We are a laboratory service company that runs cell-culture trials for clients and builds its own test equipment. We need a bench prototype that automatically joins a single-use, heated-needle connector to a culture tube, without a clean room; the connector is part of the job.

1. Volume: two rigs a year, each with one connector. Further connectors are ordered per trial.
2. Vessel: glass tube 16 × 136 mm, 140.5 mm high with its cap, ±1 mm. The cap is 21 mm across and 36.5 mm long, with a 22.4 mm rim at its lower edge and a 9 mm opening over a 3 mm silicone septum.
3. The needle stays closed off from room air until it is in the septum. Its point is at 180 °C or more when it pierces.
4. No piercing after an incomplete heating.
5. Push: 75 N rated, 105 N peak, at 20 mm/s. The connector with its hose weighs up to 50 g.
6. From Start to connected in 10 s; one connection every 2 minutes.
7. Connector and tube then stay joined against a 50 N pull, and come out together.
8. Dosing: up to 6 ml of a watery reagent at no more than 0.5 bar, from a Luer lock to ISO 80369-7. The tube starts with 2 ml at most.
9. Loading and unloading by hand, without tools. Unloading must also work with the power off.
10. Supply: 12 V DC from an external unit, 55 W at most.
11. One stop control cuts heat and motion. Hitting it must not tip the rig, and work resumes only on Start.
12. Everything but the supply fits a bench area of 320 × 280 mm and stands under 370 mm high. The space above is free during loading.
13. Mass under 2.5 kg without the supply, as one person carries it between benches.

# The design

**What the tube and the push ask for**

The septum's top lies 139 mm over the tube's foot, and the needle has to start well clear of it. I choose a 39 mm stroke, which takes 39/20 = 2.0 s. The 10 s cycle leaves 8 s for heating. The worst load is 105 N upward on the connector and the same downward on the tube. In normal use I expect about 20 N for latch, sheath and septum together, still to be measured.

**Heating a needle that nothing may touch**

Resistance heating needs contacts inside the closed sheath, and hot air would have to heat the plastic around the needle first. Induction passes through both. A six-turn coil of 2 mm copper, 32 mm inside, surrounds the connector with 2 mm to spare at its widest passing point. With 1.2 µH and 0.44 µF it rings at 1/(2π√(LC)) = 220 kHz.

The needle is 18 G tube of annealed ferritic 430 steel. In non-magnetic steel the skin depth at this frequency is about 0.9 mm against a 0.2 mm wall, so it would hardly heat. I estimate 3.2 W into the needle: 16 J takes 5 s and brings its hottest spot to 280 °C. The point meets the sheath's end after 26 mm of travel, 1.3 s later, at an estimated 205 to 230 °C.

**One column behind the vessel**

A gantry with a guide on each side of the tube would remove the overhang, but it stands where both hands load the tube. I take one column of two 20 × 20 aluminium uprights, 50 mm apart, with the needle 85 mm ahead of its face. The uprights' feet then carry 105 N × 95 mm = 10 N m between them.

The motor weighs 0.4 kg. On top it would raise the rig to about 350 mm and make it top-heavy, so it hangs under the screw, in the free space behind the tube.

**A screw that lets go by hand**

A Tr8x2 screw needs little torque, but it turns at 600 rpm for 20 mm/s and locks itself when power fails. Tr8x14 turns at 86 rpm and can be pushed back. At 60% efficiency a NEMA 17 motor with 0.28 N m at 1 A gives 2π × 0.6 × 0.28/0.014 = 75 N. The peak of 105 N takes 0.39 N m, so the driver is set to 1.4 A.

The loaded carriage's weight, 3 N at most, puts only 3 × 14/2π = 6.7 mN m on the motor, which its detent torque should hold, so there is no brake. That torque has to be measured, and a brake added if the carriage sinks. Thrust leaves the screw through a 625 bearing against a shoulder in the top block.

**Thrust 58 mm ahead of the rods**

Two 6 mm hardened rods guide the carriage. Plain bushings with a friction of 0.2, bearing 42.5 mm apart, would lose 4 × 0.2 × 105 × 58/(2 × 42.5) = 57 N. Each rod therefore gets two LM6UU ball bushings at 23.5 mm centres. Each carries 105 × 58/(2 × 23.5) = 130 N, of the 265 N that it bears. The rods' bending lifts the needle by about 0.13 mm.

**Gripping by a shoulder**

Friction alone would need a strong clamp that is hard to open. Two sprung jaws close round a neck instead, and the connector's shoulder pushes up on them. They bear on the arm's upper lug, 5.5 mm thick and 35 mm wide at its root. If the lug takes the whole moment, it sees 105 × 35/(35 × 5.5²/6) = 21 MPa, along the printed layers, where PETG yields at about 45 MPa. The notch at the slot's sharp corner has yet to be worked out.

About 8 N on each tail opens the jaws. The connector comes in from above, and a ledge stops it at the right height while magnets draw it into its cradle. The cradle's 28.6 mm bore runs up through both lugs, so the joined pair lifts straight out.

**Latching on tubes of uneven height**

Six fingers on the shroud catch 1.0 mm under the cap's rim. At the lower stop the barbs are 2.6 mm past the rim and the seat is 1.0 mm over the cap. Under load the jaws' play lifts the connector by 0.4 mm and the rods add 0.13 mm. A tube 1 mm short still leaves 1.1 mm at the barbs. One 1 mm long would just reach the seat, but the jaws' play, once taken up, leaves 0.4 mm there.

This height must not depend on careful fitting. A pin across each upright carries the axis plate's lowest slot nuts, and a heel on the carriage lands on the motor bracket. The bracket's own screw holes still let it sit 0.25 mm high or low.

**Dosing without a vent**

A second needle with a filter would let air out, but it must be heated and sealed too. The tube holds about 20.4 ml. With 2 ml in it, compressing the air to 0.5 bar makes room for 18.4 × (1 − 1/1.5) = 6.1 ml. The 0.45 ml of air in the hose and needle goes in first and takes 0.3 ml of that, so a single push would dose only 5.8 ml, and its pressure would stay in the tube, ready to spray from an opened Luer lock. The price of a single needle is a second push: by the rig's instructions the syringe, outlet down, is slowly emptied twice and drawn back to 6 ml each time, which clears the hose, peaks at 18.85/12.85 − 1 = 0.47 bar and ends without pressure. As the glass wall is assumed to be 1 mm, that peak has to be measured, and the sterility tested.

**Making two a year**

Hard tooling has no place at this volume. The motor bracket, top block, carriage, arm, jaws, cross-feet and coil sleeve are printed in PETG. Seats for rods, bushings and the bearing are finished on the mill, as a print doesn't hold these fits. The shroud is sintered PA12, since filament layers would snap at the fingers' roots. The folded sheath needs silicone, pressed round a core in a small milled mould.

The four plates are routed from 5 mm acetal. In aluminium they would add 338 cm³ × 1.29 g/cm³ = 0.44 kg and bring the rig over its mass limit. Motor, screw, bushings, bearing, slot nuts, switches and the boards' components are bought.

**Proof of heat, and a stop that can't tip the rig**

A thermometer on the needle would break its enclosure. The controller measures the heater's current and voltage instead, subtracts the empty coil's share, and releases the lift only after 14.5 J or more. A separate timer ends heating after 5.3 s from cold, whatever the relay does.

On feet no wider than the 70 mm frame, about 18 N × 35/307 = 2 N sideways at the top would tip the rig, and 3 N backwards. It therefore stands on two cross-feet 160 mm wide, the rear one reaching 32 mm behind the rails, so that tipping takes 18 × 80/307 = 4.7 N sideways and about as much backwards. A slap on a button is still more than that, so Stop and Start sit in their own box on the bench. The stop button cuts heater and motor, and the controller then waits for Start.

**Leads that follow the stroke**

Two 3.5 mm leads run from the carriage round the column in a loose loop. A clamp on the panel keeps their pull off the heater's terminal. The control box's cord has a gland at one end and a clamp at the other.

**Assembly and service**

The base and uprights go together first. The lift is built on its plate at the bench. The coupling's set screws are tightened only after the nut on the screw's upper end, so that the coupling stands relaxed. The coil's sleeve is pushed up over the coil and screwed under the arm before the connector goes in. The whole axis then slides down the column on to the pins. Plates, boards and wiring follow at the rear. For service, the axis slides up and out after its six screws are loosened and its cables disconnected.

**Check against the brief**

1. Two a year: met by the processes chosen; not costed.
2. Tube and ±1 mm: not shown yet. As drawn, a long tube has about 0.4 mm to spare at the seat, but tolerances and the frame's bending must be added up before release, and the bracket pinned if they take more.
3. Closed needle: met by the sheath. 180 °C: to be tested, estimate 205 °C or more at the sheath, but only over 120 °C on leaving the septum. If the buyer wants 180 °C right through, the needle needs more heat or a faster stroke. The rig claims no kill rate.
4. No piercing after a short heating: met by the energy check. It infers heat, so each connector lot needs calibration with a probe.
5. 75 N at 20 mm/s with 50 g: met by calculation, as it takes 1 A of the driver's 1.4 A. 105 N: met by calculation but without margin, as it takes all 1.4 A and rests on the assumed 60% efficiency. The push has to be measured, and the motor's warmth in its printed bracket tested. The arm needs a proof load at 105 N.
6. Cycle: met, 5.1 + 2.0 = 7.1 s once homed. Heatings are 90 s apart.
7. 50 N pull: to be tested.
8. Dosing: met by calculation, as two pushes bring 6 ml into a tube that starts with 2 ml, at 0.47 bar at most. That peak is still to be measured. The Luer lock is drawn male, like a syringe's, so a female one must replace it.
9. Hand loading and power-off release: met. Lifting the pair out takes about 440 mm of free height.
10. Supply: met, as the lift starts only after the heating. Heater and motor at their peaks together would take 12 V × 4.6 A = 55 W.
11. Stop: met, as the button breaks the 12 V line to heater and motor and stands off the rig, provided that the detent torque holds the carriage.
12. Room: met, about 297 × 237 mm without the supply's plug, and 332 mm high over the wires. The control box can stand closer to the rig if the plug needs room.
13. Mass: to be weighed, estimate 2.1 to 2.4 kg.

There are three more weak spots. The coil's bore is open for the connector, so rings and tools must stay out of it. As a ring could burn a finger, a printed sleeve covers the coil's outside, open only where the coil's ends leave it and where a driver passes, and the controller breaks off when the power drawn is over a tenth off a needle's. How warm a ring gets before that has to be tested. The lift has no encoder, so lost steps show only at the next homing. It needs a switch at the lower stop, which isn't in the model yet. Even on its cross-feet the rig tips at 4.7 N, so it needs care when it is moved, and in use too. This stays open until wider feet or a bench clamp are agreed with the buyer.

design.py (build123d, millimetres) builds the pieces and their assembly, and ends with product, the parts list, where each made piece names the folder of its shop programs. Its other words: bodies: what moves as one, the first standing still; joins: how the copies of a body hold; joints: a tree, each at 0 in the pose drawn; stops: copies that meet at the end of a range; couples: gears, screws, belts and cables; followers: pushed along until they touch; springs: their two ends; cables: drawn only; order: each copy with the way it comes from, and how far; show: about six seconds of the product at work; bends: pressed aside as the other moves; limbs: a latch, tab or flap that bends as part of its piece; yearly: how many are made in a year; spec: the ratings, loads, sizes and flows of such a product; drives: what moves each axis; tools: tool points with their payload; unit: two parts of one bought reducer or screw. Part 1 of 3:

FILE: design.py
"""Sterile connector automation prototype.

A stepper and a lead screw lower a single-use needle connector on to a culture tube, while an
induction coil heats the needle. x = 0 is the front face of the column, y = 0 its middle.
"""
import math

from build123d import *


# ---------------------------------------------------------------- frame
PROFILE, PROFILE_CORNER, PROFILE_CORE = 20, 2, 4.2  # 20 x 20 profile, slot 5
SLOT_W, SLOT_LIP, SLOT_ROOM, SLOT_KNEE, SLOT_DEPTH = 5.2, 1.8, 11.5, 3.2, 6.35
SLOT_NUT_L, SLOT_NUT_Z = 11.5, (-0.9, -5.8)  # with a step that stands in the slot's mouth
SLOT_BALL_D, SLOT_BALL_AT = 2.5, 3.9
FRAME_W = 70
SIDE_Y = (FRAME_W - PROFILE) / 2
SIDES = (-SIDE_Y, SIDE_Y)
FOOT_T, FRONT_FOOT_L, REAR_FOOT_L, FOOT_KEY = 3, 44, 31, 1.2
FOOT_W, REAR_REACH, FOOT_RIB_W, FOOT_RIB_H = 160, 32, 4, 10  # so wide, and so far behind the rails, that tipping takes 4.7 N at the top
FRONT_FOOT_SCREW, REAR_FOOT_SCREW = 20, 14  # from the rail's ends
RAIL_FRONT, RAIL_REAR = -111, 45
RAIL_L = RAIL_REAR - RAIL_FRONT
RAIL_TOP = FOOT_T + PROFILE
UPRIGHT_L = 276
TIE_AT, TIE_SINK, TIE_SINK_D, TIE_THREAD = PROFILE / 2 - RAIL_FRONT, 7, 9, 15  # M5 from the rail into the upright
CORNER_LEG, CORNER_W, CORNER_WALL, CORNER_SCREW = 18.5, 18, 3, 11.5
PLATE_T = 5
BASE_L, BASE_TOP = FOOT_T - RAIL_FRONT, RAIL_TOP + PLATE_T
BASE_SCREWS = [(x, y) for x in (-99, -17.5) for y in SIDES]
AXIS_PLATE_Z = (83, 290)
AXIS_SCREWS = [(y, z) for z in (124, 203.5, 283) for y in SIDES]
STOP_PIN_D, STOP_PIN_L = 3, 12  # ISO 2338, across each upright's core: the axis plate's lowest slot nuts stand on them
STOP_PIN_Z = AXIS_SCREWS[0][1] - (SLOT_NUT_L + STOP_PIN_D) / 2
ADAPTER_W, ADAPTER_Z = 80, (57, 307)
ADAPTER_SCREWS = [(y, z) for z in (72, 185, 298) for y in SIDES]
PANEL_W, PANEL_Z = 95, (42.5, 306.5)
PANEL_SCREWS = [(0, 118), (-30, 201), (30, 201), (-15, 300), (15, 300)]
PANEL_X = PROFILE + 2 * PLATE_T

# ---------------------------------------------------------------- fasteners
CLEAR = {2.5: 2.9, 3: 3.4, 4: 4.5, 5: 5.5}
PILOT = {2: 1.75, 2.2: 1.9, 2.9: 2.5}  # for screws that form their thread in plastic
CSK_HEAD = 2.24  # ISO 10642 head, times the thread
INSERT_D, INSERT_L, WASHER_T = 4, 4, 0.5  # the heat-set inserts
PRESS = 0.05  # interference of steel in a printed seat

# ---------------------------------------------------------------- lift axis
SCREW_X, NEEDLE_X = -27, -85
STROKE, OVERRUN = 39, 0.5
MOTOR_W, MOTOR_L, MOTOR_HOLES, MOTOR_PILOT, MOTOR_SHAFT, MOTOR_SHAFT_L = 42.3, 48, 31, 22, 5, 20  # NEMA 17
MOTOR_Z, MOTOR_CHAMFER, STACK_CHAMFER = 137, 4, 6.5
STACK_Z, CAP_LUG = (-39, -7.5), 2
ROTOR_D, AIR_GAP, POLE_W, YOKE_D = 25.6, 0.2, 4, 37.4
MOTOR_BEARINGS = (-46.5, -5.5)
MOTOR_SCREWS = [(i * MOTOR_HOLES / 2, j * MOTOR_HOLES / 2) for i in (-1, 1) for j in (-1, 1)]
GROMMET_W, GROMMET_H, GROMMET_Z, GROMMET_PROUD = 9, 7.5, -42.75, 1.5
BACK = -SCREW_X - PLATE_T  # from the screw to the axis plate
BRACKET_T, BRACKET_WALL, BRACKET_H, BRACKET_BOSS, BRACKET_SLOT, GUSSET_T = 4, 3, 35, 10, 12, 2
BRACKET_SCREWS = [(y, 26.5) for y in (-9.5, 9.5)]
ROD_D, ROD_L, ROD_Y, ROD_CHAMFER = 6, 135, 16.5, 0.5
ROD_SEAT, ROD_DEPTH = ROD_D - PRESS, 7.75  # the rods are shut in between the motor's face and the top block
RODS = [(0, -ROD_Y), (0, ROD_Y)]
COUPLING_D, COUPLING_L, COUPLING_Z, COUPLING_PITCH, COUPLING_TURNS = 19, 25, 143.5, 2, 5
SET_SCREWS, FLAT, FLAT_AT = (4.5, 21), 0.5, 145  # heights in the coupling, depth and bearing of the flats
SCREW_D, SCREW_ROOT, SCREW_LEAD, SCREW_STARTS = 8, 5.5, 14, 7  # Tr8x14 (P2), ISO 2904
SCREW_Z, SCREW_SHANK, SCREW_TURNS, JOURNAL_L = 158, 9, 7, 9
JOURNAL_SLOT = 1  # a driver holds the screw by it while the spindle nut is tightened
BEARING_ID, BEARING_RING, BEARING_OD, BEARING_W = 5, 8.5, 16, 5  # 625
NUT_FLANGE, NUT_FLANGE_T, NUT_BODY, NUT_L, NUT_CIRCLE = 22, 3.5, 10.2, 13.5, 16
NUT_SCREWS = [(NUT_CIRCLE / 2 * math.cos(math.radians(a)), NUT_CIRCLE / 2 * math.sin(math.radians(a))) for a in range(45, 360, 90)]
BUSHING_D, BUSHING_L, BUSHING_GAP = 12, 19, 4.5  # LM6UU, a spaced pair on each rod: 105 N at the needle puts 130 N on each, of the 265 that it bears
BUSHINGS_Z = (NUT_FLANGE_T, NUT_FLANGE_T + BUSHING_L + BUSHING_GAP)
BUSHING_SEAT, KEEPER_T, KEEPER_W = BUSHINGS_Z[1] + BUSHING_L + 0.25, 2, 20
CARRIAGE_Z, CARRIAGE_H, CARRIAGE_W, CARRIAGE_FRONT, CARRIAGE_REAR = 216, 48.5, 49, -19, 11.5
HEEL_W, HEEL_GAP = 12, 0.7  # the carriage's heel lands on the motor bracket's wall, and is the lift's lower stop
HEEL_DROP = CARRIAGE_Z - STROKE - MOTOR_Z - BRACKET_H
BLOCK_Z, BLOCK_H, BLOCK_W, BLOCK_FRONT = CARRIAGE_Z + CARRIAGE_H + OVERRUN, 9.5, 42, -15.5
BLOCK_FLANGE_T, BLOCK_FLANGE_H = 3.5, 22
BLOCK_NUT_SINK, BLOCK_NUT_COLLAR = 0.5, 2.5
BLOCK_RIB_W, BLOCK_RIB_T = 18, 9
BLOCK_SCREWS, BLOCK_RIB_SCREW = [(y, -6.5) for y in (-15, 15)], (0, -16)
SWITCH_SIZE, SWITCH_HOLES, SWITCH_HOLES_Z, SWITCH_BUTTON = (12.8, 5.8, 6.5), 6.5, 5, -1.95  # D2F pattern
SWITCH_AT, SWITCH_PAD = (9, 1), 4.5
SWITCH_SCREWS = [(SWITCH_AT[0] + s * SWITCH_HOLES / 2, SWITCH_AT[1] + SWITCH_HOLES_Z) for s in (-1, 1)]
PLUNGER_FREE, PLUNGER_PRESSED = 1, 0.3  # it trips at 0.5, and the striker is set so that it does 0.2 before the carriage's stop
STRIKER_AT = (SWITCH_AT[0] + SWITCH_BUTTON, BLOCK_W / 2 + SWITCH_PAD + SWITCH_SIZE[1] / 2)
STRIKER_L, STRIKER_LUG, STRIKER_LUG_W, STRIKER_PROUD = 12, 6, 8.5, SWITCH_AT[1] - PLUNGER_PRESSED

# ---------------------------------------------------------------- arm and clamp
ARM_X = SCREW_X + CARRIAGE_FRONT
REACH = NEEDLE_X - ARM_X
ARM_W, ARM_FLANGE, ARM_NOSE_W, ARM_NOSE = 35, 4, 19, -25.6
ARM_SLOT = (31, 43)
ARM_SCREWS = [(0, 8), (-7.5, 37), (7.5, 37)]
# The connector goes in from above, and comes out that way with the vessel latched on: the cradle and the opened jaws pass its whole length, and guide it 2 clear of the coil.
BACK_R, CRADLE_PLAY = 14, 0.3  # the shroud's back, which is as wide as its bead, and the play a side
CRADLE_R, CRADLE_WALL, CRADLE_H, CRADLE_EDGE = BACK_R + CRADLE_PLAY, 2.6, 27.5, -2.5
LEAD_IN = 0.6  # on the arm's top edge and the jaws' grips, and half of it on the cradle
MAGNET_D, MAGNET_T, MAGNET_Z = 5, 1, (222.5, 240)
SHROUD_MAGNET_AT, CRADLE_MAGNET_AT = 101, 85  # degrees from the rear: so offset, the four pairs draw the connector back with about 1.2 N, across a gap of 0.8
SHROUD_MAGNET_R, CRADLE_MAGNET_R = BACK_R - 0.45, CRADLE_R + 0.2  # their faces: every rim lies 0.2 under its surface, with room for glue
PIVOT_X, PIVOT_Y = -67, 5
PIVOT_THREAD = 10
BUSH_D, BUSH_BORE, BUSH_L, BUSH_CHAMFER = 5, 3, 11.9, 0.3
JAW_H, JAW_R, JAW_TIP, JAW_FLARE = 11.6, 13.5, 2, 5.5  # the tips part from the shroud's key toward their outside
JAW_KNUCKLE, JAW_OPEN = 4.3, 20
JAW_PAD, JAW_TAIL_Y = (5.5, 19), 21  # the finger's pad, from its front corner to the tail's end: fully pinched, it still stands 3.5 off the arm
JAW_STOP_Y, JAW_SEAT, JAW_CORNER = 12, 5, 1
JAW_Z = CARRIAGE_Z + sum(ARM_SLOT) / 2
SPRING_D, SPRING_WIRE, SPRING_AT, SPRING_FREE, SPRING_COILS = 7.5, 0.7, 9.5, 27, 8
SPRING_L = 2 * (PIVOT_Y + JAW_SEAT)

# ---------------------------------------------------------------- coil and its terminal
HOLDER_T, HOLDER_SINK = 5.5, 3
HOLDER_OUTLINE = [(-14, -1.5), (5, -1.5), (5, 10), (11, 10), (11, 39), (-14, 39)]
HOLDER_SCREWS, HOLDER_SPARES = [(-10, z) for z in (14, 35)], [(7, z) for z in (14, 35)]
TRAY_X, TRAY_Z, TRAY_T, TRAY_LIP = (-26, 2), (-24.5, -1.5), 7.5, 4
DRIVER_WAY = 5.5
TERMINAL_L, TERMINAL_W, TERMINAL_H, TERMINAL_PITCH, TERMINAL_SCREWS = 21, 8, 9, 10, 7
TERMINAL_X, TERMINAL_Y, TERMINAL_Z = -42.5, -CARRIAGE_W / 2 - TRAY_T, CARRIAGE_Z + sum(TRAY_Z) / 2
WIRE_D, WIRE_H, WIRE_BEND = 2, 4.5, 8
COIL_R, COIL_PITCH, COIL_TOP, COIL_START, COIL_END, COIL_TURNS = 17, 4.6, 211.5, -121, -110, 6
SLEEVE_R, SLEEVE_WALL, SLEEVE_Z, SLEEVE_TAB_T = 19, 1.6, 183, 2.5  # hangs under the arm by a tab
SLEEVE_SCREWS = [(-57, y) for y in (-7.5, 7.5)]

# ---------------------------------------------------------------- connector and vessel
SHROUD_Z, SHROUD_L = 168, 93.5
BARREL_R, BARREL_L, BEAD_R = 13, 41, BACK_R
BARREL_BORE, GUIDE_R, GUIDE_Z = 11.5, 10.9, (10, 18)
BARB_R, BARB_Z, BARB_UNDERCUT = 10.2, 3.9, 5  # at the stop the barbs are 2.6 past the cap's rim, so that a short tube latches too once the jaws' play is taken up
SEAT_ROOM, SHEATH_ROOM = 1, 7  # over the cap at the stop, so that with the jaws' play a long tube takes no thrust; radius round the sheath
LEDGE_R, LEDGE_W = 15.6, 3
FLANGE_R, CORE_R, NECK_R, CONE_TOP = 12.3, 9.7, 9.8, 47
BACK_ARC, CHEEK_ARC = 116, 150  # degrees from the rear, at which the back ends and its flat cheeks run into the core
NECK = tuple(CARRIAGE_Z + z - SHROUD_Z for z in ARM_SLOT)
SLIT_W, SLIT_L, FINGERS = 1.4, 30, 6
FINGER_ANGLES = range(0, 360, 360 // FINGERS)
FINGER_PANEL, FINGER_PANEL_ARC = 0.3, 32  # a low panel on each finger
HUB_D, HUB_L, HUB_Z, NIPPLE_D, NIPPLE_BARB, NIPPLE_L, HUB_SOCKET = 8, 22, 234, 6.4, 7, 5, 8
HUB_BORE, HUB_GRIP, HUB_PASSAGE = 1.35, 12, 1  # takes 18 G tube, 1.2 to 1.3 by ISO 9626, with room for glue, down to a shoulder
NEEDLE_D, NEEDLE_WALL, NEEDLE_L, NEEDLE_BEVEL = 1.3, 0.2, 48, 17  # 18 G at its largest
NEEDLE_TIP = HUB_Z + HUB_GRIP - NEEDLE_L  # in the coil's middle: 16 J bring the hottest spot to 280 C, and the point to 225 C as it meets the sheath
SHEATH_L, SHEATH_WALL, SHEATH_END, SHEATH_COLLAR = 45, 0.6, 1.5, 4.4
FOLDS, FOLD_PITCH, FOLD_R, FOLD_BEND = 11, 3, (3, 4.8), 0.3  # the bellows' bore zigzags between these radii
HOSE_D, HOSE_BORE, HOSE_RISE, HOSE_BEND, HOSE_RUN, HOSE_DROOP, HOSE_TURN = 4.1, 2.5, 14, 17.5, 39, 5, -30
HOSE_Z = HUB_Z + HUB_L - HUB_SOCKET
LUER_BARB, LUER_NECK, LUER_COLLAR, LUER_D = 7, 6, 8, 11.5
TUBE_D, TUBE_WALL, TUBE_Z, TUBE_L = 16, 1, 31.5, 136
SEPTUM_T = 3
CAP_D, CAP_RIM, CAP_L, CAP_ROOF, CAP_RIBS = 21, 22.4, 36.5, 1.5, 24
CAP_TOP = TUBE_Z + TUBE_L + SEPTUM_T + CAP_ROOF
LABEL_Z, LABEL_H = 102, 22
SOCKET_L, SOCKET_W, SOCKET_T, SOCKET_H, SOCKET_BORE = 35, 25, 7.5, 23.5, 16.4
SOCKET_SCREWS, SOCKET_SINK = [(13, y) for y in (-8.2, 8.2)], 3.5

# ---------------------------------------------------------------- boards: size, middle (y, z), holes and parts in the board's own plane
PCB_T, BOARD_CORNER, BOARD_HOLE, SPACER_L = 1.6, 1.5, 3.2, 3
HEATER_SIZE, HEATER_AT = (82, 85), (0, 251.5)
HEATER_HOLES = [(u, v) for u in (-37, 37) for v in (-38.5, 38.5)]
SINK_W, SINK_H, SINK_BASE, SINK_FIN, SINK_WALL, SINK_HOLE = 23.4, 30, 1.8, 6.7, 7.2, 19.5
SINKS = [(-32.7, 21, 0), (32.7, 21, 180)]
SINK_PINS, SINK_PIN_D, SINK_PIN_HOLE = (-2.9, 9.3), 1.2, 1.5
SINK_FEET = [(u + math.copysign(-SINK_PINS[0], u), v + s * SINK_PINS[1]) for u, v, _ in SINKS for s in (-1, 1)]
MOSFET_LEADS = 3.15  # TO-220, from the tab's back
CHOKE_D, CHOKE_BORE, CHOKE_W, CHOKE_WIRE, CHOKE_TURNS = 31.8, 12.4, 15, 1.3, 32
CHOKES = [(-29.5, -11), (29.5, -11)]
CHOKE_LEADS, CHOKE_HOLE = 13.5, 1.8
CAPACITOR_SIZE, CAPACITORS = (13, 31.5, 24), [(-10, -9.5), (10, -9.5)]
HEATER_IN, HEATER_OUT = (-6, 37.5, 0), (0, -34, 180)
TANK_POLES, TANK_ENTRY = 9.52, 7
RELAY_BOARD_SIZE, RELAY_BOARD_AT = (27, 50), (-29, 168.5)
RELAY_HOLES = [(u, v) for u in (-9.5, 9.5) for v in (-21, 21)]
RELAY_SIZE, RELAY_AT, RELAY_TERMINAL, RELAY_HEADER = (15.5, 19, 15.3), (0, 4), (0, 19.5, 0), (0, -21)
CONTROLLER_SIZE, CONTROLLER_AT = (90, 58), (0, 74)
CONTROLLER_NOTCH = (15.5, 17)  # clears the thermocouple board's plug
CONTROLLER_HOLES = [(u, v) for u in (-25, 41) for v in (-25, 25)]
CASE_GAP, CASE_H, CASE_WALL, CASE_BOSS = 1.5, 8, 1.8, 5
TO_HEATER, TO_RELAY, FROM_SUPPLY = (-12.5, 24, 0), (0, 24, 0), (12.5, 24, 0)
NANO_AT, DRIVER_AT = (21.5, -10), (-11, -6)
MOTOR_SOCKET, HOME_SOCKET, START_SOCKET = (-26, 8), (39, 4.5), (39, 13)
PROBE_HEADER, SIGNAL_HEADER = (-29, -8.5), (-34, -18)
HEADER_W, HEADER_H, HEADER_KEY, HEADER_LEGS = 5.1, 11.8, 1.5, 1.5  # shrouded, with a keyway for the plug's rib
PROBE_BOARD_SIZE, PROBE_BOARD_AT, PROBE_SPACER = (22.5, 22), (30.25, 96.5), 8  # its middle is (x, z)
PROBE_HOLES = [(PROFILE + PLATE_T / 2 - PROBE_BOARD_AT[0], v) for v in (-7.75, 7.75)]
PROBE_SPARES, PROBE_SPARE_D = [(4.7, v) for _, v in PROBE_HOLES], 2.2
PROBE_HOLE_D, PROBE_TERMINAL, PROBE_PINS = 2.7, (-6.5, 0), (9.2, 0)
PIN_PITCH, PLUG_L, XH_PITCH, TERMINAL_POLES, TERMINAL_ENTRY = 2.54, 14, 2.5, 5, 3.6
CLAMP_W, CLAMP_T, CLAMP_GRIP, CLAMP_SPAN = 8, 4.6, 0.4, 18
LEAD_D, LEAD_PITCH, CLAMP_Z = 3.5, 5, 186  # the coil's leads, and their clamp
CORD_D, CORD_AT = 6, (34, 128)  # the control box's cord, and its clamp
CLAMP_SCREWS = [(s * CLAMP_SPAN / 2, CLAMP_Z) for s in (-1, 1)] + [(CORD_AT[0], CORD_AT[1] + s * CLAMP_SPAN / 2) for s in (-1, 1)]

# ---------------------------------------------------------------- control box
# It stands by itself on the bench, in view from the front and free from above, so that a slap on the stop button can't tip the rig
BOX_AT, BOX_SIZE, BOX_WALL, BOX_CORNER = (88, 158), (70, 100, 42), 2.5, 6
BOX_FOOT_D, BOX_FOOT_H, BOX_SCREW_DEPTH = 10, 3, 9
BOX_SCREWS = [(i * (BOX_SIZE[0] / 2 - BOX_CORNER), j * (BOX_SIZE[1] / 2 - BOX_CORNER)) for i in (-1, 1) for j in (-1, 1)]
BOX_FEET = [(x, y - math.copysign(BOX_FOOT_D, y)) for x, y in BOX_SCREWS]
BUTTONS_Y, INLET_X, INLET_Z = {"start": -34, "stop": 4}, 13.5, 14
THREADS = {"socket": 12, "fuse": 12, "start": 12, "stop": 16, "gland": 12}
SWITCH_PLAY, SWITCH_FLAT = 0.3, 0.6  # a flat on the thread, in a D-shaped hole, keeps socket, fuse holder and buttons from turning

CUT = Mode.SUBTRACT
STANDING = (Align.CENTER, Align.CENTER, Align.MIN)
UP, DOWN, FRONT, REAR, NEAR, FAR = (0, 0, 1), (0, 0, -1), (-1, 0, 0), (1, 0, 0), (0, -1, 0), (0, 1, 0)


# ================================================================ features
def both(size):
    return -size / 2, size / 2


def polar(radius, degrees, z=0):
    return Vector(radius * math.cos(math.radians(degrees)), radius * math.sin(math.radians(degrees)), z)


def facing(at, way, x_dir=None):
    return Location(Plane(at, x_dir=x_dir, z_dir=way))


def block(x, y, z, mode=Mode.ADD):
    """A box between two x, two y and two z."""
    with Locations((sum(x) / 2, sum(y) / 2, sum(z) / 2)):
        Box(abs(x[1] - x[0]), abs(y[1] - y[0]), abs(z[1] - z[0]), mode=mode)


def boss(at, way, d, length, mode=Mode.ADD):
    with Locations(Plane(at, z_dir=way)):
        Cylinder(d / 2, length, align=STANDING, mode=mode)


def bore(at, way, d, depth, lead_in=0):
    """A flat-bottomed hole from a face, with a chamfer or countersink at its mouth."""
    boss(at, way, d, depth, CUT)
    if lead_in:
        with Locations(Plane(at, z_dir=way)):
            Cone(d / 2 + lead_in, d / 2, lead_in, align=STANDING, mode=CUT)


def countersunk(at, way, thread, depth):
    bore(at, way, CLEAR[thread], depth, (CSK_HEAD * thread - CLEAR[thread]) / 2)


def outline(points, plane=Plane.XY):
    with BuildSketch(plane) as sketch:
        Polygon(*(points if signed_area(points) > 0 else points[::-1]), align=None)
    return sketch.sketch


def signed_area(points):
    return sum(a[0] * b[1] - b[0] * a[1] for a, b in zip(points, points[1:] + points[:1])) / 2


def turned(points, mode=Mode.ADD):
    """Revolves (radius, z) points about z."""
    revolve(outline(points, Plane.XZ), Axis.Z, mode=mode)


def web(points, y, mode=Mode.ADD):
    """Extrudes (x, z) points between two y."""
    extrude(outline(points, Plane.XZ.offset(-min(y))), abs(y[1] - y[0]), dir=FAR, mode=mode)


def hexagon(across_flats, plane, turn=0):
    with BuildSketch(plane) as sketch:
        RegularPolygon(across_flats / 2, 6, major_radius=False, rotation=turn)
    return sketch.sketch


def octagon(width, corner, z):
    with BuildSketch(Plane.XY.offset(z)) as sketch:
        Rectangle(width, width)
        chamfer(sketch.vertices(), corner)
    return sketch.sketch


def ring(outside, inside, length):
    with BuildPart() as part:
        Cylinder(outside / 2, length, align=STANDING)
        bore((0, 0, 0), UP, inside, length)
    return part.part


# ================================================================ frame
def profile_section():
    with BuildSketch() as section:
        RectangleRounded(PROFILE, PROFILE, PROFILE_CORNER)
        half = [(0, SLOT_W / 2), (-SLOT_LIP, SLOT_W / 2), (-SLOT_LIP, SLOT_ROOM / 2), (-SLOT_KNEE, SLOT_ROOM / 2), (-SLOT_DEPTH, SLOT_W / 2)]
        with PolarLocations(PROFILE / 2, 4):
            Polygon(*half, *[(x, -y) for x, y in reversed(half)], align=None, mode=CUT)
        Circle(PROFILE_CORE / 2, mode=CUT)
    return section.sketch


def make_base_rail():
    with BuildPart() as part:
        extrude(Plane.YZ * profile_section(), RAIL_L, dir=REAR)
        bore((TIE_AT, 0, -PROFILE / 2), UP, CLEAR[5], PROFILE)
        bore((TIE_AT, 0, -PROFILE / 2), UP, TIE_SINK_D, TIE_SINK)
    return part.part


def make_upright():
    with BuildPart() as part:
        extrude(profile_section(), UPRIGHT_L, dir=UP)
        bore((0, 0, 0), UP, 5, TIE_THREAD)  # M5
        bore((-PROFILE / 2, 0, STOP_PIN_Z - RAIL_TOP), REAR, STOP_PIN_D, PROFILE)
    return part.part


def make_slot_nut():
    """Slot nut 5, M4, with a spring ball that keeps it where it is put. z = 0 is the profile's face, x runs along the slot."""
    with BuildPart() as part:
        half = [(2.3, SLOT_NUT_Z[0]), (2.3, -SLOT_LIP), (4, -SLOT_LIP), (4, -4.3), (2.5, SLOT_NUT_Z[1])]
        extrude(outline(half + [(-y, z) for y, z in reversed(half)], Plane.YZ), SLOT_NUT_L / 2, both=True)
        bore((0, 0, 0), DOWN, 4, SLOT_DEPTH)
        with Locations((SLOT_BALL_AT, 0, SLOT_BALL_D / 2 - SLOT_DEPTH)):
            Sphere(SLOT_BALL_D / 2)
    return part.part


def make_corner_bracket():
    cheek, rib_pitch = 2, 3.1
    side = [(0, 0), (CORNER_LEG, 0), (CORNER_LEG, CORNER_WALL + 1), (CORNER_WALL + 1, CORNER_LEG), (0, CORNER_LEG)]
    with BuildPart() as part:
        web(side, both(CORNER_W))
        block((CORNER_WALL, CORNER_LEG), both(CORNER_W - 2 * cheek), (CORNER_WALL, CORNER_LEG), CUT)
        bore((CORNER_SCREW, 0, 0), UP, CLEAR[4], CORNER_WALL)
        bore((0, 0, CORNER_SCREW), REAR, CLEAR[4], CORNER_WALL)
        for y in both(CORNER_W):
            with BuildSketch(Plane.XZ.offset(y)):
                with Locations(Rot(0, 0, 45)):
                    for k in range(-2, 3):
                        length = 11 - rib_pitch * abs(k)
                        with Locations((13 - length / 2, k * rib_pitch)):
                            SlotOverall(length, 1.5)
            extrude(amount=0.5, both=True, mode=CUT)
    return part.part


def foot_sole(x, screw):
    """Lies under both rails, with ribs on the ends that stand out beside them."""
    block(x, both(FOOT_W), (0, FOOT_T))
    for side, y in zip((-1, 1), SIDES):
        root, end = side * (FRAME_W / 2 + 0.3), side * FOOT_W / 2
        for edge in (x[0], x[1] - FOOT_RIB_W):
            extrude(outline([(root, 0), (end, 0), (end, FOOT_T + 1), (root, FOOT_RIB_H)], Plane.YZ.offset(edge)), FOOT_RIB_W, dir=REAR)
        for s in (-1, 1):
            block((screw + s * (SLOT_NUT_L / 2 + 1), screw + s * 12), [y + k for k in both(SLOT_W - 0.4)], (FOOT_T, FOOT_T + FOOT_KEY))  # keys in the slot
        countersunk((screw, y, 0), UP, 4, FOOT_T)


def make_front_foot():
    """Sole and end cover in one, across both rails. x = 0 is their front end."""
    with BuildPart() as part:
        block((-FOOT_T, 0), both(FRAME_W), (0, RAIL_TOP))
        chamfer(part.edges().filter_by(Axis.Y).group_by(Axis.X)[0].sort_by(Axis.Z)[0], 1)
        foot_sole((0, FRONT_FOOT_L - FOOT_T), FRONT_FOOT_SCREW)
    return part.part


def make_rear_foot():
    """Reaches back behind both rails. x = 0 is their rear end."""
    with BuildPart() as part:
        foot_sole((-REAR_FOOT_L, REAR_REACH), -REAR_FOOT_SCREW)
        for y in SIDES:
            web([(0, 0), (REAR_REACH, 0), (REAR_REACH, FOOT_T + 1), (0, FOOT_RIB_H)], [y + k for k in both(PROFILE)])  # bears on the rail's end
    return part.part


def on_board(middle, places):
    return [(middle[0] + u, middle[1] + v) for u, v in places]


SOCKET_INSERTS = on_board((NEEDLE_X, 0), SOCKET_SCREWS)
BRACKET_BOLTS = on_board((0, MOTOR_Z), BRACKET_SCREWS)
BLOCK_BOLTS, BLOCK_RIB_BOLT = on_board((0, BLOCK_Z), BLOCK_SCREWS), on_board((0, BLOCK_Z), [BLOCK_RIB_SCREW])
REAR_BOLTS = BRACKET_BOLTS + BLOCK_BOLTS + BLOCK_RIB_BOLT
SPACED_SCREWS = on_board(HEATER_AT, HEATER_HOLES) + on_board(RELAY_BOARD_AT, RELAY_HOLES)
CONTROLLER_SCREWS = on_board(CONTROLLER_AT, CONTROLLER_HOLES)
PANEL_INSERTS = SPACED_SCREWS + CONTROLLER_SCREWS + CLAMP_SCREWS
PROBE_SCREWS, PROBE_THREAD = on_board(PROBE_BOARD_AT, PROBE_HOLES), 7


def make_base_plate():
    with BuildPart() as part:
        block((-BASE_L, 0), both(FRAME_W), (0, PLATE_T))
        for x, y in BASE_SCREWS:
            countersunk((x, y, PLATE_T), DOWN, 4, PLATE_T)
        with Locations(*SOCKET_INSERTS):
            Hole(INSERT_D / 2)
    return part.part


def make_axis_plate():
    """Lies flat: x across the column, y the height over the floor, z = 0 its front."""
    with BuildPart() as part:
        block(both(FRAME_W), AXIS_PLATE_Z, (0, PLATE_T))
        for x, y in AXIS_SCREWS:
            countersunk((x, y, 0), UP, 4, PLATE_T)
        for x, y in REAR_BOLTS:
            countersunk((x, y, PLATE_T), DOWN, 4, PLATE_T)
    return part.part


def make_adapter_plate():
    with BuildPart() as part:
        block(both(ADAPTER_W), ADAPTER_Z, (0, PLATE_T))
        for x, y in ADAPTER_SCREWS:
            countersunk((x, y, PLATE_T), DOWN, 4, PLATE_T)
        with Locations(*PANEL_SCREWS):
            Hole(INSERT_D / 2)
        for _, y in PROBE_SCREWS:
            bore((-ADAPTER_W / 2, y, PLATE_T / 2), REAR, 2.5, PROBE_THREAD)  # M2.5
            bore((-ADAPTER_W / 2, y, PLATE_T / 2), REAR, 2.05, PROBE_THREAD + 2)
    return part.part


def make_panel():
    with BuildPart() as part:
        block(both(PANEL_W), PANEL_Z, (0, PLATE_T))
        with Locations(*PANEL_SCREWS):
            Hole(CLEAR[3] / 2)
        with Locations(*PANEL_INSERTS):
            Hole(INSERT_D / 2)
    return part.part


def make_vessel_socket():
    """A cup on a flange, open to the front; its lips reach round past the vessel's middle, and keep it from falling out. The origin is under the vessel."""
    ramp, edge, lip, ball = 3.5, 1, -3, SOCKET_BORE / 2
    with BuildPart() as part:
        boss((0, 0, 0), UP, SOCKET_W, SOCKET_H)
        block((-SOCKET_L / 2, lip), both(SOCKET_W), (0, SOCKET_H), CUT)
        web([(-SOCKET_L / 2, 0), (SOCKET_L / 2, 0), (SOCKET_L / 2, SOCKET_T - edge), (SOCKET_L / 2 - edge, SOCKET_T), (ramp - SOCKET_L / 2, SOCKET_T), (-SOCKET_L / 2, SOCKET_T - ramp)], both(SOCKET_W))
        centre = TUBE_Z - BASE_TOP + ball
        with Locations((0, 0, centre)):
            Sphere(ball, mode=CUT)
        bore((0, 0, SOCKET_H), DOWN, SOCKET_BORE, SOCKET_H - centre, 0.5)  # inside, the lips follow the bore
        for x, y in SOCKET_SCREWS:
            bore((x, y, 0), UP, CLEAR[3], SOCKET_T)
            bore((x, y, SOCKET_T - SOCKET_SINK), UP, 6.2, SOCKET_H)
    return part.part


# ================================================================ motor: z = 0 is its face; its inside
def motor_cap(z, lug):
    """An end cap between two z, with corner lugs that reach over the stack."""
    extrude(octagon(MOTOR_W, MOTOR_CHAMFER, min(*z, lug)), max(*z, lug) - min(*z, lug))
    extrude(octagon(MOTOR_W + 0.6, STACK_CHAMFER + 0.6, STACK_Z[0]), STACK_Z[1] - STACK_Z[0], mode=CUT)


def make_motor_front_cap():
    with BuildPart() as part:
        motor_cap((STACK_Z[1], 0), STACK_Z[1] - CAP_LUG)
        boss((0, 0, 0), UP, MOTOR_PILOT, 2)
        turned([(0, STACK_Z[1]), (YOKE_D / 2, STACK_Z[1]), (YOKE_D / 2, -2.5), (10, -2.5), (10, MOTOR_BEARINGS[1]), (0, MOTOR_BEARINGS[1])], CUT)
        bore((0, 0, MOTOR_BEARINGS[1]), UP, BEARING_OD, BEARING_W)
        Hole(5)
        with Locations(*MOTOR_SCREWS):
            Hole(1.5)  # M3
    return part.part


def make_motor_rear_cap():
    seat = MOTOR_BEARINGS[0] + BEARING_W
    with BuildPart() as part:
        motor_cap((-MOTOR_L, STACK_Z[0]), STACK_Z[0] + CAP_LUG)
        turned([(0, STACK_Z[0]), (YOKE_D / 2, STACK_Z[0]), (YOKE_D / 2, -45.5), (10, -45.5), (10, seat), (0, seat)], CUT)
        bore((0, 0, seat), DOWN, BEARING_OD, BEARING_W)
        Hole(5)
        for x, y in MOTOR_SCREWS:
            bore((x, y, -MOTOR_L), UP, 3.2, MOTOR_L)
            bore((x, y, -MOTOR_L), UP, 6, 3)
        block(both(GROMMET_W - 2), (-MOTOR_W / 2, -16), (GROMMET_Z - 2.75, GROMMET_Z + 2.75), CUT)
    return part.part


def make_motor_stator():
    shoe = ROTOR_D / 2 + AIR_GAP  # eight poles, their shoes without teeth
    with BuildPart() as part:
        with BuildSketch(Plane.XY.offset(STACK_Z[0])) as lamination:
            Rectangle(MOTOR_W, MOTOR_W)
            chamfer(lamination.vertices(), STACK_CHAMFER)
            Circle(YOKE_D / 2, mode=CUT)
            Circle(shoe + 1)
            with PolarLocations(shoe, 8, 22.5):
                Rectangle(6, 1.8, mode=CUT)
            with PolarLocations((shoe + YOKE_D / 2) / 2 + 0.5, 8):
                Rectangle(YOKE_D / 2 - shoe, POLE_W)
            Circle(shoe, mode=CUT)
            with Locations(*MOTOR_SCREWS):
                Circle(1.6, mode=CUT)
        extrude(amount=STACK_Z[1] - STACK_Z[0])
    return part.part


def make_motor_winding():
    stack = STACK_Z[1] - STACK_Z[0]  # a coil on each pole
    inner = ROTOR_D / 2 + AIR_GAP + 1.1
    with BuildPart() as part:
        for a in range(0, 360, 45):
            with BuildSketch(Plane.YZ.rotated((0, 0, a)).offset(inner)):
                with Locations((0, sum(STACK_Z) / 2)):
                    RectangleRounded(POLE_W + 6.4, stack + 6.4, 3.2)
                    Rectangle(POLE_W, stack, mode=CUT)
            extrude(amount=3.7)
        turned([(inner + 1, STACK_Z[0] - 4), (inner + 3, STACK_Z[0] - 4), (inner + 3, STACK_Z[0] - 2.5), (inner + 1, STACK_Z[0] - 2.5)])  # the leads from pole to pole
    return part.part


def make_motor_rotor():
    """Shaft, the bearings' inner rings, and two cups of 50 teeth on either side of the magnet."""
    middle = sum(STACK_Z) / 2
    with BuildPart() as part:
        boss((0, 0, MOTOR_BEARINGS[0]), UP, MOTOR_SHAFT, MOTOR_SHAFT_L - MOTOR_BEARINGS[0])
        chamfer(part.edges().sort_by(Axis.Z)[-1], 0.3)
        block((MOTOR_SHAFT / 2 - FLAT, MOTOR_SHAFT), both(MOTOR_SHAFT), (5, MOTOR_SHAFT_L), CUT)
        boss((0, 0, MOTOR_BEARINGS[0]), UP, BEARING_RING, MOTOR_BEARINGS[1] + BEARING_W - MOTOR_BEARINGS[0])
        boss((0, 0, middle - 1), UP, ROTOR_D - 3, 2)
        for z, turn in ((STACK_Z[0], 0), (middle + 1, 3.6)):
            with BuildSketch(Plane.XY.offset(z)):
                Circle(ROTOR_D / 2)
                with PolarLocations(ROTOR_D / 2, 50, turn):
                    Rectangle(1.4, 0.9, mode=CUT)
            extrude(amount=middle - 1 - STACK_Z[0])
    return part.part


def make_motor_grommet():
    with BuildPart() as part:
        block(both(GROMMET_W), (-GROMMET_PROUD, 0), both(GROMMET_H))
        fillet(part.edges().filter_by(Axis.Y), 0.8)
        block(both(GROMMET_W - 2), (0, 2), both(GROMMET_H - 2))
        block(both(GROMMET_W - 3.6), (-GROMMET_PROUD, 1.5), both(GROMMET_H - 3.6), CUT)
    return part.part


# ================================================================ lift axis
def make_motor_bracket():
    """The origin is the middle of the motor's face."""
    half, wall = MOTOR_W / 2, BACK - BRACKET_WALL
    with BuildPart() as part:
        with BuildSketch() as base:
            with Locations(((BACK - half) / 2, 0)):
                Rectangle(BACK + half, MOTOR_W)
            chamfer(base.vertices().group_by(Axis.X)[0], MOTOR_CHAMFER)
        extrude(amount=BRACKET_T)
        block((wall, BACK), both(MOTOR_W), (0, BRACKET_H))
        for s in (-1, 1):
            web([(-11.4, BRACKET_T), (4.8, BRACKET_T), (4.8, BRACKET_BOSS), (-4.8, BRACKET_BOSS)], (s * (2 * ROD_Y - half), s * half))
            web([(4.8, BRACKET_T), (BACK, BRACKET_T), (BACK, BRACKET_H), (BACK - 0.8, BRACKET_H), (4.8, BRACKET_BOSS)], (s * (half - GUSSET_T), s * half))
        bore((0, 0, 0), UP, MOTOR_PILOT + 0.3, BRACKET_T, 0.3)  # NEMA 17 pilot
        block((-half, 0), both(BRACKET_SLOT), (0, BRACKET_T), CUT)
        for x, y in MOTOR_SCREWS:
            bore((x, y, 0), UP, CLEAR[3], BRACKET_T)
        for x, y in RODS:
            bore((x, y, BRACKET_BOSS), DOWN, ROD_SEAT, BRACKET_BOSS, 0.3)
        for y, z in BRACKET_SCREWS:
            bore((wall, y, z), REAR, CLEAR[4], BRACKET_WALL)
    return part.part


def make_coupling():
    slit, start = 0.35, 8.3
    with BuildPart() as turn:
        with BuildSketch(Plane.XZ):
            with Locations((COUPLING_D / 4 + 2, start)):
                Rectangle(COUPLING_D / 2 - 3, slit)
        sweep(path=Edge.make_helix(COUPLING_PITCH, COUPLING_PITCH, COUPLING_D / 2, center=(0, 0, start)), is_frenet=True)
    with BuildPart() as part:
        Cylinder(COUPLING_D / 2, COUPLING_L, align=STANDING)
        chamfer(part.edges().filter_by(GeomType.CIRCLE), 0.4)
        bore((0, 0, 0), UP, MOTOR_SHAFT, COUPLING_L, 0.3)
        bore((0, 0, COUPLING_L), DOWN, SCREW_D, COUPLING_L - 7.5, 0.3)
        for k in range(COUPLING_TURNS):
            add(Location((0, 0, k * COUPLING_PITCH), (0, 0, 80)) * turn.part, mode=CUT)
        for z in SET_SCREWS:
            bore((0, 0, z), REAR, 4, COUPLING_D / 2)  # M4
    return part.part


def make_lead_screw():
    """z = 0 is its lower end."""
    period, flank = 360 / SCREW_STARTS, 8.6
    crest = 0.366 * period / 2
    with BuildSketch(Plane.XY.offset(SCREW_SHANK)) as section:
        with BuildLine():
            for k in range(SCREW_STARTS):
                a = k * period
                top = CenterArc((0, 0), SCREW_D / 2 - 0.02, a - crest, 2 * crest)
                root = CenterArc((0, 0), SCREW_ROOT / 2, a + crest + flank, period - 2 * (crest + flank))
                Line(top @ 1, root @ 0)
                Line(root @ 1, polar(SCREW_D / 2 - 0.02, a + period - crest))
        make_face()
    lead = Solid.extrude_linear_with_rotation(section.sketch.face(), (0, 0, SCREW_SHANK), (0, 0, SCREW_LEAD), 360)
    shoulder = SCREW_SHANK + SCREW_TURNS * SCREW_LEAD
    below, *flanks, above = lead.faces().sort_by(Axis.Z)
    helix = Solid(Shell([below, *[Pos(0, 0, k * SCREW_LEAD) * f for k in range(SCREW_TURNS) for f in flanks], Pos(0, 0, (SCREW_TURNS - 1) * SCREW_LEAD) * above]))
    with BuildPart() as part:
        Cylinder(SCREW_D / 2, SCREW_SHANK, align=STANDING)
        chamfer(part.edges().sort_by(Axis.Z)[0], 0.5)
        block((SCREW_D / 2 - FLAT, SCREW_D), both(SCREW_D), (0, SCREW_SHANK - 0.3), CUT)
        add(helix)
        turned([(0, shoulder), (BEARING_ID / 2, shoulder), (BEARING_ID / 2, shoulder + JOURNAL_L - 0.5), (BEARING_ID / 2 - 0.5, shoulder + JOURNAL_L), (0, shoulder + JOURNAL_L)])
        block(both(JOURNAL_SLOT), both(BEARING_ID), (shoulder + JOURNAL_L - JOURNAL_SLOT, shoulder + JOURNAL_L), CUT)
    return part.part


def make_lead_nut():
    with BuildPart() as part:
        Cylinder(NUT_FLANGE / 2, NUT_FLANGE_T, align=STANDING)
        Cylinder(NUT_BODY / 2, NUT_L, align=STANDING)
        Hole(SCREW_D / 2 + 0.02)  # Tr8x14 at its major diameter
        with Locations(*NUT_SCREWS):
            Hole(1.6)
    return part.part


def make_guide_rod():
    with BuildPart() as part:
        Cylinder(ROD_D / 2, ROD_L, align=STANDING)
        chamfer(part.edges().filter_by(GeomType.CIRCLE), ROD_CHAMFER)
    return part.part


def make_ball_bushing():
    r, groove = BUSHING_D / 2, 0.25
    with BuildPart() as part:
        Cylinder(r, BUSHING_L, align=STANDING)
        chamfer(part.edges().filter_by(GeomType.CIRCLE), 0.3)
        for z in (2.75, BUSHING_L - 3.85):
            turned([(r - groove, z), (r, z), (r, z + 1.1), (r - groove, z + 1.1)], CUT)
        Hole(ROD_D / 2 + 0.015)
    return part.part


def make_bushing_spacer():
    return ring(BUSHING_D - 0.5, ROD_D + 1.5, BUSHING_GAP)


def make_carriage():
    """The origin is on the screw's axis, in the underside."""
    with BuildPart() as part:
        block((CARRIAGE_FRONT, CARRIAGE_REAR), both(CARRIAGE_W), (0, CARRIAGE_H))
        fillet(part.edges().filter_by(Axis.Z), 1.5)
        # the heel, the striker's lug, and the seats of the nut, the bushings and the inserts
        root, toe = CARRIAGE_REAR, BACK - HEEL_GAP
        web([(root, 0), (toe - HEEL_DROP, -HEEL_DROP), (toe, -HEEL_DROP), (toe, 4), (root, 4 + toe - root)], both(HEEL_W))
        lug = (*STRIKER_AT, CARRIAGE_H - STRIKER_LUG)
        block([lug[0] + x for x in both(STRIKER_LUG_W)], (CARRIAGE_W / 2 - 2, lug[1]), (lug[2], CARRIAGE_H))
        boss(lug, UP, STRIKER_LUG_W, STRIKER_LUG)
        bore(lug, UP, INSERT_D, STRIKER_LUG)
        bore((0, 0, 0), UP, NUT_FLANGE + 0.4, NUT_FLANGE_T)
        block(both(8), both(2 * ROD_Y), (0, NUT_FLANGE_T), CUT)
        bore((0, 0, NUT_FLANGE_T), UP, NUT_BODY + 0.3, CARRIAGE_H, 0.3)
        for x, y in RODS:
            bore((x, y, 0), UP, BUSHING_D - PRESS, BUSHING_SEAT, 0.4)
            bore((x, y, 0), UP, ROD_D + 1.5, CARRIAGE_H)
        for x, y in NUT_SCREWS:
            bore((x, y, NUT_FLANGE_T), UP, PILOT[2.9], 11)
        for y, z in ARM_SCREWS:
            bore((CARRIAGE_FRONT, y, z), REAR, INSERT_D, INSERT_L + 1.5)
        for x, z in HOLDER_SCREWS:
            bore((x, -CARRIAGE_W / 2, z), FAR, INSERT_D, INSERT_L + 1.5)
    return part.part


def make_bushing_keeper():
    """Lies under the nut's flange and reaches into both seats. z = 0 is the carriage's underside."""
    with BuildPart() as part:
        for x, y in RODS:
            boss((x, y, 0), UP, BUSHING_D - 0.7, NUT_FLANGE_T - 0.1)
        bore((0, 0, 0), UP, NUT_FLANGE + 0.6, NUT_FLANGE_T)
        with BuildSketch():
            SlotOverall(2 * ROD_Y + BUSHING_D + 2, KEEPER_W, rotation=90)
        extrude(amount=-KEEPER_T)
        with Locations(*RODS):
            Hole((ROD_D + 1.5) / 2)
        with Locations(*NUT_SCREWS):
            Hole(1.6)
        Hole(SCREW_D / 2 + 0.6)
    return part.part

def make_top_block():
    """The origin is on the screw's axis, in the face that stops the carriage."""
    flange, half = BACK - BLOCK_FLANGE_T, BLOCK_W / 2
    with BuildPart() as part:
        block((BLOCK_FRONT, BACK), both(BLOCK_W), (0, BLOCK_H))
        fillet(part.edges().filter_by(Axis.Z).group_by(Axis.X)[0], 2)
        block((flange, BACK), both(BLOCK_W), (-BLOCK_FLANGE_H, 0))
        block((BACK - BLOCK_RIB_T, BACK), both(BLOCK_RIB_W), (-BLOCK_FLANGE_H, 0))
        for s in (-1, 1):
            web([(flange - 3.5, 0), (flange, -5), (flange, 0)], (s * (half - GUSSET_T), s * half))
            block((flange - BLOCK_NUT_COLLAR, flange), (0, s * (half - 0.5)), (-12.5, 0))
        bore((0, 0, 0), UP, BEARING_OD - PRESS, BEARING_W, 0.4)  # 625 against a shoulder
        bore((0, 0, 0), UP, BEARING_OD - 2.5, BLOCK_H)
        for x, y in RODS:
            bore((x, y, 0), UP, ROD_SEAT, ROD_DEPTH, 0.3)
            bore((x, y, 0), UP, 3, BLOCK_H)
        for y, z in BLOCK_SCREWS:
            bore((flange, y, z), REAR, CLEAR[4], BLOCK_FLANGE_T)
            seat = Plane((flange + BLOCK_NUT_SINK, y, z), x_dir=UP, z_dir=FRONT)
            extrude(hexagon(7.2, seat), BLOCK_NUT_SINK + BLOCK_NUT_COLLAR + 1, mode=CUT)
        bore((BACK, *BLOCK_RIB_SCREW), FRONT, INSERT_D + 1, BLOCK_RIB_T)
        block([SWITCH_AT[0] + x for x in both(SWITCH_SIZE[0])], (half, half + SWITCH_PAD), (SWITCH_AT[1] + 0.5, BLOCK_H))
        for x, z in SWITCH_SCREWS:
            bore((x, half + SWITCH_PAD, z), NEAR, PILOT[2], 7.5)
        spare = (-10, -half, 4.5)
        bore(spare, FAR, 6.2, 3)
        bore(spare, FAR, CLEAR[3], 10)
        bore((BLOCK_FRONT, 0, 2.6), REAR, 2.6, 5)
    return part.part


def make_home_switch():
    """z = 0 is the face that its button stands out of."""
    length, width, height = SWITCH_SIZE
    with BuildPart() as part:
        block(both(length), both(width), (0, height))
        for x in both(SWITCH_HOLES):
            bore((x, -width / 2, SWITCH_HOLES_Z), FAR, 2.1, width)
        block((SWITCH_BUTTON - 0.65, SWITCH_BUTTON + 0.65), both(3), (0, 1), CUT)
        block((SWITCH_BUTTON - 0.65, SWITCH_BUTTON + 0.65), both(4.2), (1, 2.8), CUT)
        for x in poles(3, 2 * PIN_PITCH):
            block((x - 0.45, x + 0.45), (0, width / 2 + 3), (height, height + 0.4))
    return part.part


def make_home_button():
    with BuildPart() as part:
        block(both(1.2), both(2.9), (0, PLUNGER_FREE + 1))
        block(both(1.2), both(4.1), (PLUNGER_FREE + 1, PLUNGER_FREE + 1.7))
    return part.part


# ================================================================ arm and clamp
def make_arm():
    """The origin is the middle of the lower edge that lies on the carriage."""
    root, nose = ARM_W / 2, ARM_NOSE_W / 2
    half = [(0, root), (-5.5, root), (-20, nose), (ARM_NOSE + 2.5, nose), (ARM_NOSE, nose - 2.5)]
    with BuildPart() as part:
        with BuildSketch() as cradle:
            with Locations((REACH, 0)):
                Circle(CRADLE_R + CRADLE_WALL)
                Circle(CRADLE_R, mode=CUT)
            with Locations((REACH + CRADLE_EDGE, 0)):
                Rectangle(ARM_W, ARM_W, align=(Align.MAX, Align.CENTER), mode=CUT)
            fillet(cradle.vertices().group_by(Axis.X)[0], 0.6)
        extrude(amount=CRADLE_H)
        bore((REACH, 0, CRADLE_H), DOWN, 2 * CRADLE_R, LEAD_IN, LEAD_IN / 2)
        with BuildSketch() as plan:
            Polygon(*half, *[(x, -y) for x, y in reversed(half)], align=None)
            fillet(plan.vertices().filter_by_position(Axis.X, ARM_NOSE, -1), 1.5)
        extrude(amount=CARRIAGE_H)
        block((ARM_NOSE, -ARM_FLANGE), both(ARM_W), ARM_SLOT, CUT)
        bore((REACH, 0, CARRIAGE_H), DOWN, 2 * CRADLE_R, CARRIAGE_H, LEAD_IN)  # the cradle's bore runs up through both lugs
        for y, z in ARM_SCREWS:
            countersunk((-ARM_FLANGE, y, z), REAR, 3, ARM_FLANGE)
        bore((-ARM_FLANGE, *ARM_SCREWS[0]), FRONT, 7.2, -REACH - ARM_FLANGE)  # way for the driver
        for y in (-PIVOT_Y, PIVOT_Y):
            bore((PIVOT_X - ARM_X, y, ARM_SLOT[1]), UP, 3.2, CARRIAGE_H)
            bore((PIVOT_X - ARM_X, y, ARM_SLOT[0]), DOWN, PILOT[2.9], PIVOT_THREAD)
        for x, y in SLEEVE_SCREWS:
            bore((x - ARM_X, y, 0), UP, PILOT[2.9], 11.5)
        for a in (-CRADLE_MAGNET_AT, CRADLE_MAGNET_AT):
            for z in MAGNET_Z:
                bore(polar(CRADLE_MAGNET_R + MAGNET_T, a, z - CARRIAGE_Z) + (REACH, 0, 0), -polar(1, a), MAGNET_D + 0.2, 3)
    return part.part


def make_jaw():
    """The near jaw, about its pivot; turned over it is the far one."""
    needle = (NEEDLE_X - PIVOT_X, PIVOT_Y)
    flank, opened = PIVOT_Y - JAW_R, math.radians(JAW_OPEN)
    tail, stop = [(ARM_X - ARM_FLANGE - PIVOT_X - y * math.sin(opened)) / math.cos(opened) for y in (JAW_TAIL_Y, JAW_STOP_Y)]  # opened, this face lies on the arm's flange
    with BuildPart() as part:
        with BuildSketch() as plan:
            with Locations(needle):
                Circle(JAW_R)
            with Locations((needle[0], needle[1] - JAW_TIP)):
                Rectangle(2 * JAW_R, 2 * JAW_R, align=(Align.MAX, Align.MAX), mode=Mode.INTERSECT)
            Polygon((needle[0], flank), (0.5, flank), (JAW_PAD[0], -JAW_PAD[1]), (tail, -JAW_TAIL_Y), (stop, -JAW_STOP_Y), (stop, -JAW_SEAT), (JAW_KNUCKLE, -JAW_SEAT),
                    (JAW_KNUCKLE, 0), (-JAW_KNUCKLE, 0), (-10.5, -2), (needle[0], -2), align=None)
            Circle(JAW_KNUCKLE)
            with Locations(needle):
                Circle(NECK_R, mode=CUT)
                Polygon((-NECK_R - 1, -JAW_TIP), (-JAW_R - 1, -JAW_TIP), (-JAW_R - 1, -JAW_FLARE), (1 - JAW_R, -JAW_FLARE), align=None, mode=CUT)
            with Locations(Rot(0, 0, -JAW_OPEN) * Pos(*needle)):
                Circle(CRADLE_R, mode=CUT)  # opened, the jaw stands outside the cradle's bore
            Circle(BUSH_D / 2 + 0.1, mode=CUT)
            fillet(plan.vertices().group_by(Axis.X)[0] + plan.vertices().sort_by(Axis.Y)[:2], JAW_CORNER)
        extrude(amount=JAW_H / 2, both=True)
        for z, way in zip(both(JAW_H), (UP, DOWN)):
            bore((*needle, z), way, 2 * NECK_R, LEAD_IN, LEAD_IN)
        with Locations(Plane((SPRING_AT, -JAW_SEAT, 0), z_dir=FAR)):
            Cone(SPRING_D / 2 - SPRING_WIRE - 0.15, 1.4, 1.5, align=STANDING)  # peg for the spring
    return part.part


def make_jaw_bush():
    with BuildPart() as part:
        Cylinder(BUSH_D / 2, BUSH_L, align=STANDING)
        chamfer(part.edges().filter_by(GeomType.CIRCLE), BUSH_CHAMFER)
        Hole(BUSH_BORE / 2)
    return part.part


def make_jaw_spring():
    return ring(SPRING_D, SPRING_D - 2 * SPRING_WIRE, SPRING_L)


# ================================================================ coil and its terminal
TERMINAL_SCREW = (TERMINAL_X - SCREW_X, TERMINAL_Z - CARRIAGE_Z)
TAIL_Y, TAIL_Z = TERMINAL_Y - WIRE_H, (TERMINAL_Z + TERMINAL_PITCH / 2, TERMINAL_Z - TERMINAL_PITCH / 2)
COIL_SWEEP = 360 * COIL_TURNS + COIL_START - COIL_END


def make_terminal_holder():
    """y = 0 lies on the carriage's side; x and z are the carriage's."""
    with BuildPart() as part:
        web(HOLDER_OUTLINE, (-HOLDER_T, 0))
        fillet(part.edges().filter_by(Axis.Y).filter_by_position(Axis.X, 10, 12), 1)
        block((-3.6, -1.2), (-HOLDER_T, 1.5 - HOLDER_T), (TRAY_Z[1], 36.5), CUT)
        block(TRAY_X, (-TRAY_T - TRAY_LIP, 0), TRAY_Z)
        block(TRAY_X, (-TRAY_T - TRAY_LIP, -TRAY_T), [TERMINAL_SCREW[1] + z for z in both(TERMINAL_PITCH + TERMINAL_W + 0.4)], CUT)
        for x, z in HOLDER_SCREWS + HOLDER_SPARES:
            bore((x, -HOLDER_T, z), FAR, CLEAR[3], HOLDER_T)
            bore((x, -HOLDER_T, z), FAR, 6, HOLDER_SINK)
        bore((TERMINAL_SCREW[0], 0, TERMINAL_SCREW[1]), NEAR, PILOT[2.2], TRAY_T)
        y, z = AXIS_SCREWS[2]
        bore((TRAY_X[0], y + CARRIAGE_W / 2, z - CARRIAGE_Z), REAR, DRIVER_WAY, TRAY_X[1] - TRAY_X[0])  # way for the driver to the axis plate's screw
    return part.part


def make_terminal_block():
    """Two poles of a 4 mm2 terminal strip, lying on z = 0."""
    with BuildPart() as part:
        block(both(8), both(TERMINAL_PITCH), (0, TERMINAL_H))
        for y in both(TERMINAL_PITCH):
            with BuildSketch(Plane.YZ):
                with Locations((y, TERMINAL_H / 2)):
                    RectangleRounded(TERMINAL_W, TERMINAL_H, 1.2)
            extrude(amount=TERMINAL_L / 2, both=True)
            for x in both(TERMINAL_SCREWS):
                boss((x, y, TERMINAL_H), UP, 6.8, 7)
                bore((x, y, TERMINAL_H - 1), UP, 5, 8)
            block(both(TERMINAL_L), (y - 2.7, y + 2.7), (1.5, TERMINAL_H - 1), CUT)
        Hole(1.3)
    return part.part


def make_terminal_insert():
    with BuildPart() as part:
        block(both(13), both(5.4), (1.5, TERMINAL_H - 1))
        bore((-6.5, 0, WIRE_H + 0.5), REAR, 3, 13)
        for x in both(TERMINAL_SCREWS):
            bore((x, 0, TERMINAL_H), DOWN, 3, TERMINAL_H - WIRE_H)  # M3
    return part.part


def make_terminal_screw():
    """z = 0 is its tip."""
    with BuildPart() as part:
        turned([(0, 0), (1, 0), (1.5, 0.5), (1.5, 5.5), (2.3, 5.5), (2.3, 7.5), (0, 7.5)])
        block(both(0.7), both(5), (6.6, 7.5), CUT)
    return part.part


def coil_tails():
    """The wire from the upper terminal to the winding, and from the winding to the lower terminal; the origin is under the coil's middle."""
    start, end = polar(COIL_R, COIL_START, COIL_TOP), polar(COIL_R, COIL_END, COIL_TOP - COIL_PITCH * COIL_SWEEP / 360)
    clamp, out = TERMINAL_X - NEEDLE_X - 1, TERMINAL_X - NEEDLE_X - TERMINAL_L / 2
    with BuildLine() as upper:
        FilletPolyline((clamp, TAIL_Y, TAIL_Z[0]), (out - 6, TAIL_Y, TAIL_Z[0]), start + polar(12, COIL_START + 90), start, radius=3 * WIRE_BEND)
    with BuildLine() as lower:
        lead = Line(end, end + polar(1.5, COIL_END - 90))
        hook = CenterArc(lead @ 1 + polar(4.5, COIL_END), 4.5, COIL_END + 180, 180)
        FilletPolyline(hook @ 1, hook @ 1 + (hook % 1) * 19, (out - 11, TAIL_Y, TAIL_Z[1]), (clamp, TAIL_Y, TAIL_Z[1]), radius=WIRE_BEND)
    return upper.wire(), lower.wire()


def make_coil():
    upper, lower = coil_tails()
    turns = 2 * COIL_TURNS
    rise = COIL_PITCH * COIL_SWEEP / 360 / turns
    winding = [Location((0, 0, COIL_TOP - (k + 1) * rise), (0, 0, COIL_START - (k + 1) * COIL_SWEEP / turns)) * Edge.make_helix(COIL_PITCH, rise, COIL_R) for k in range(turns)]
    path = Wire([*upper.edges(), *winding, *lower.edges()])
    with BuildPart() as part:
        with BuildSketch(Plane(path @ 0, z_dir=path % 0)):
            Circle(WIRE_D / 2)
        sweep(path=path)
    return part.part
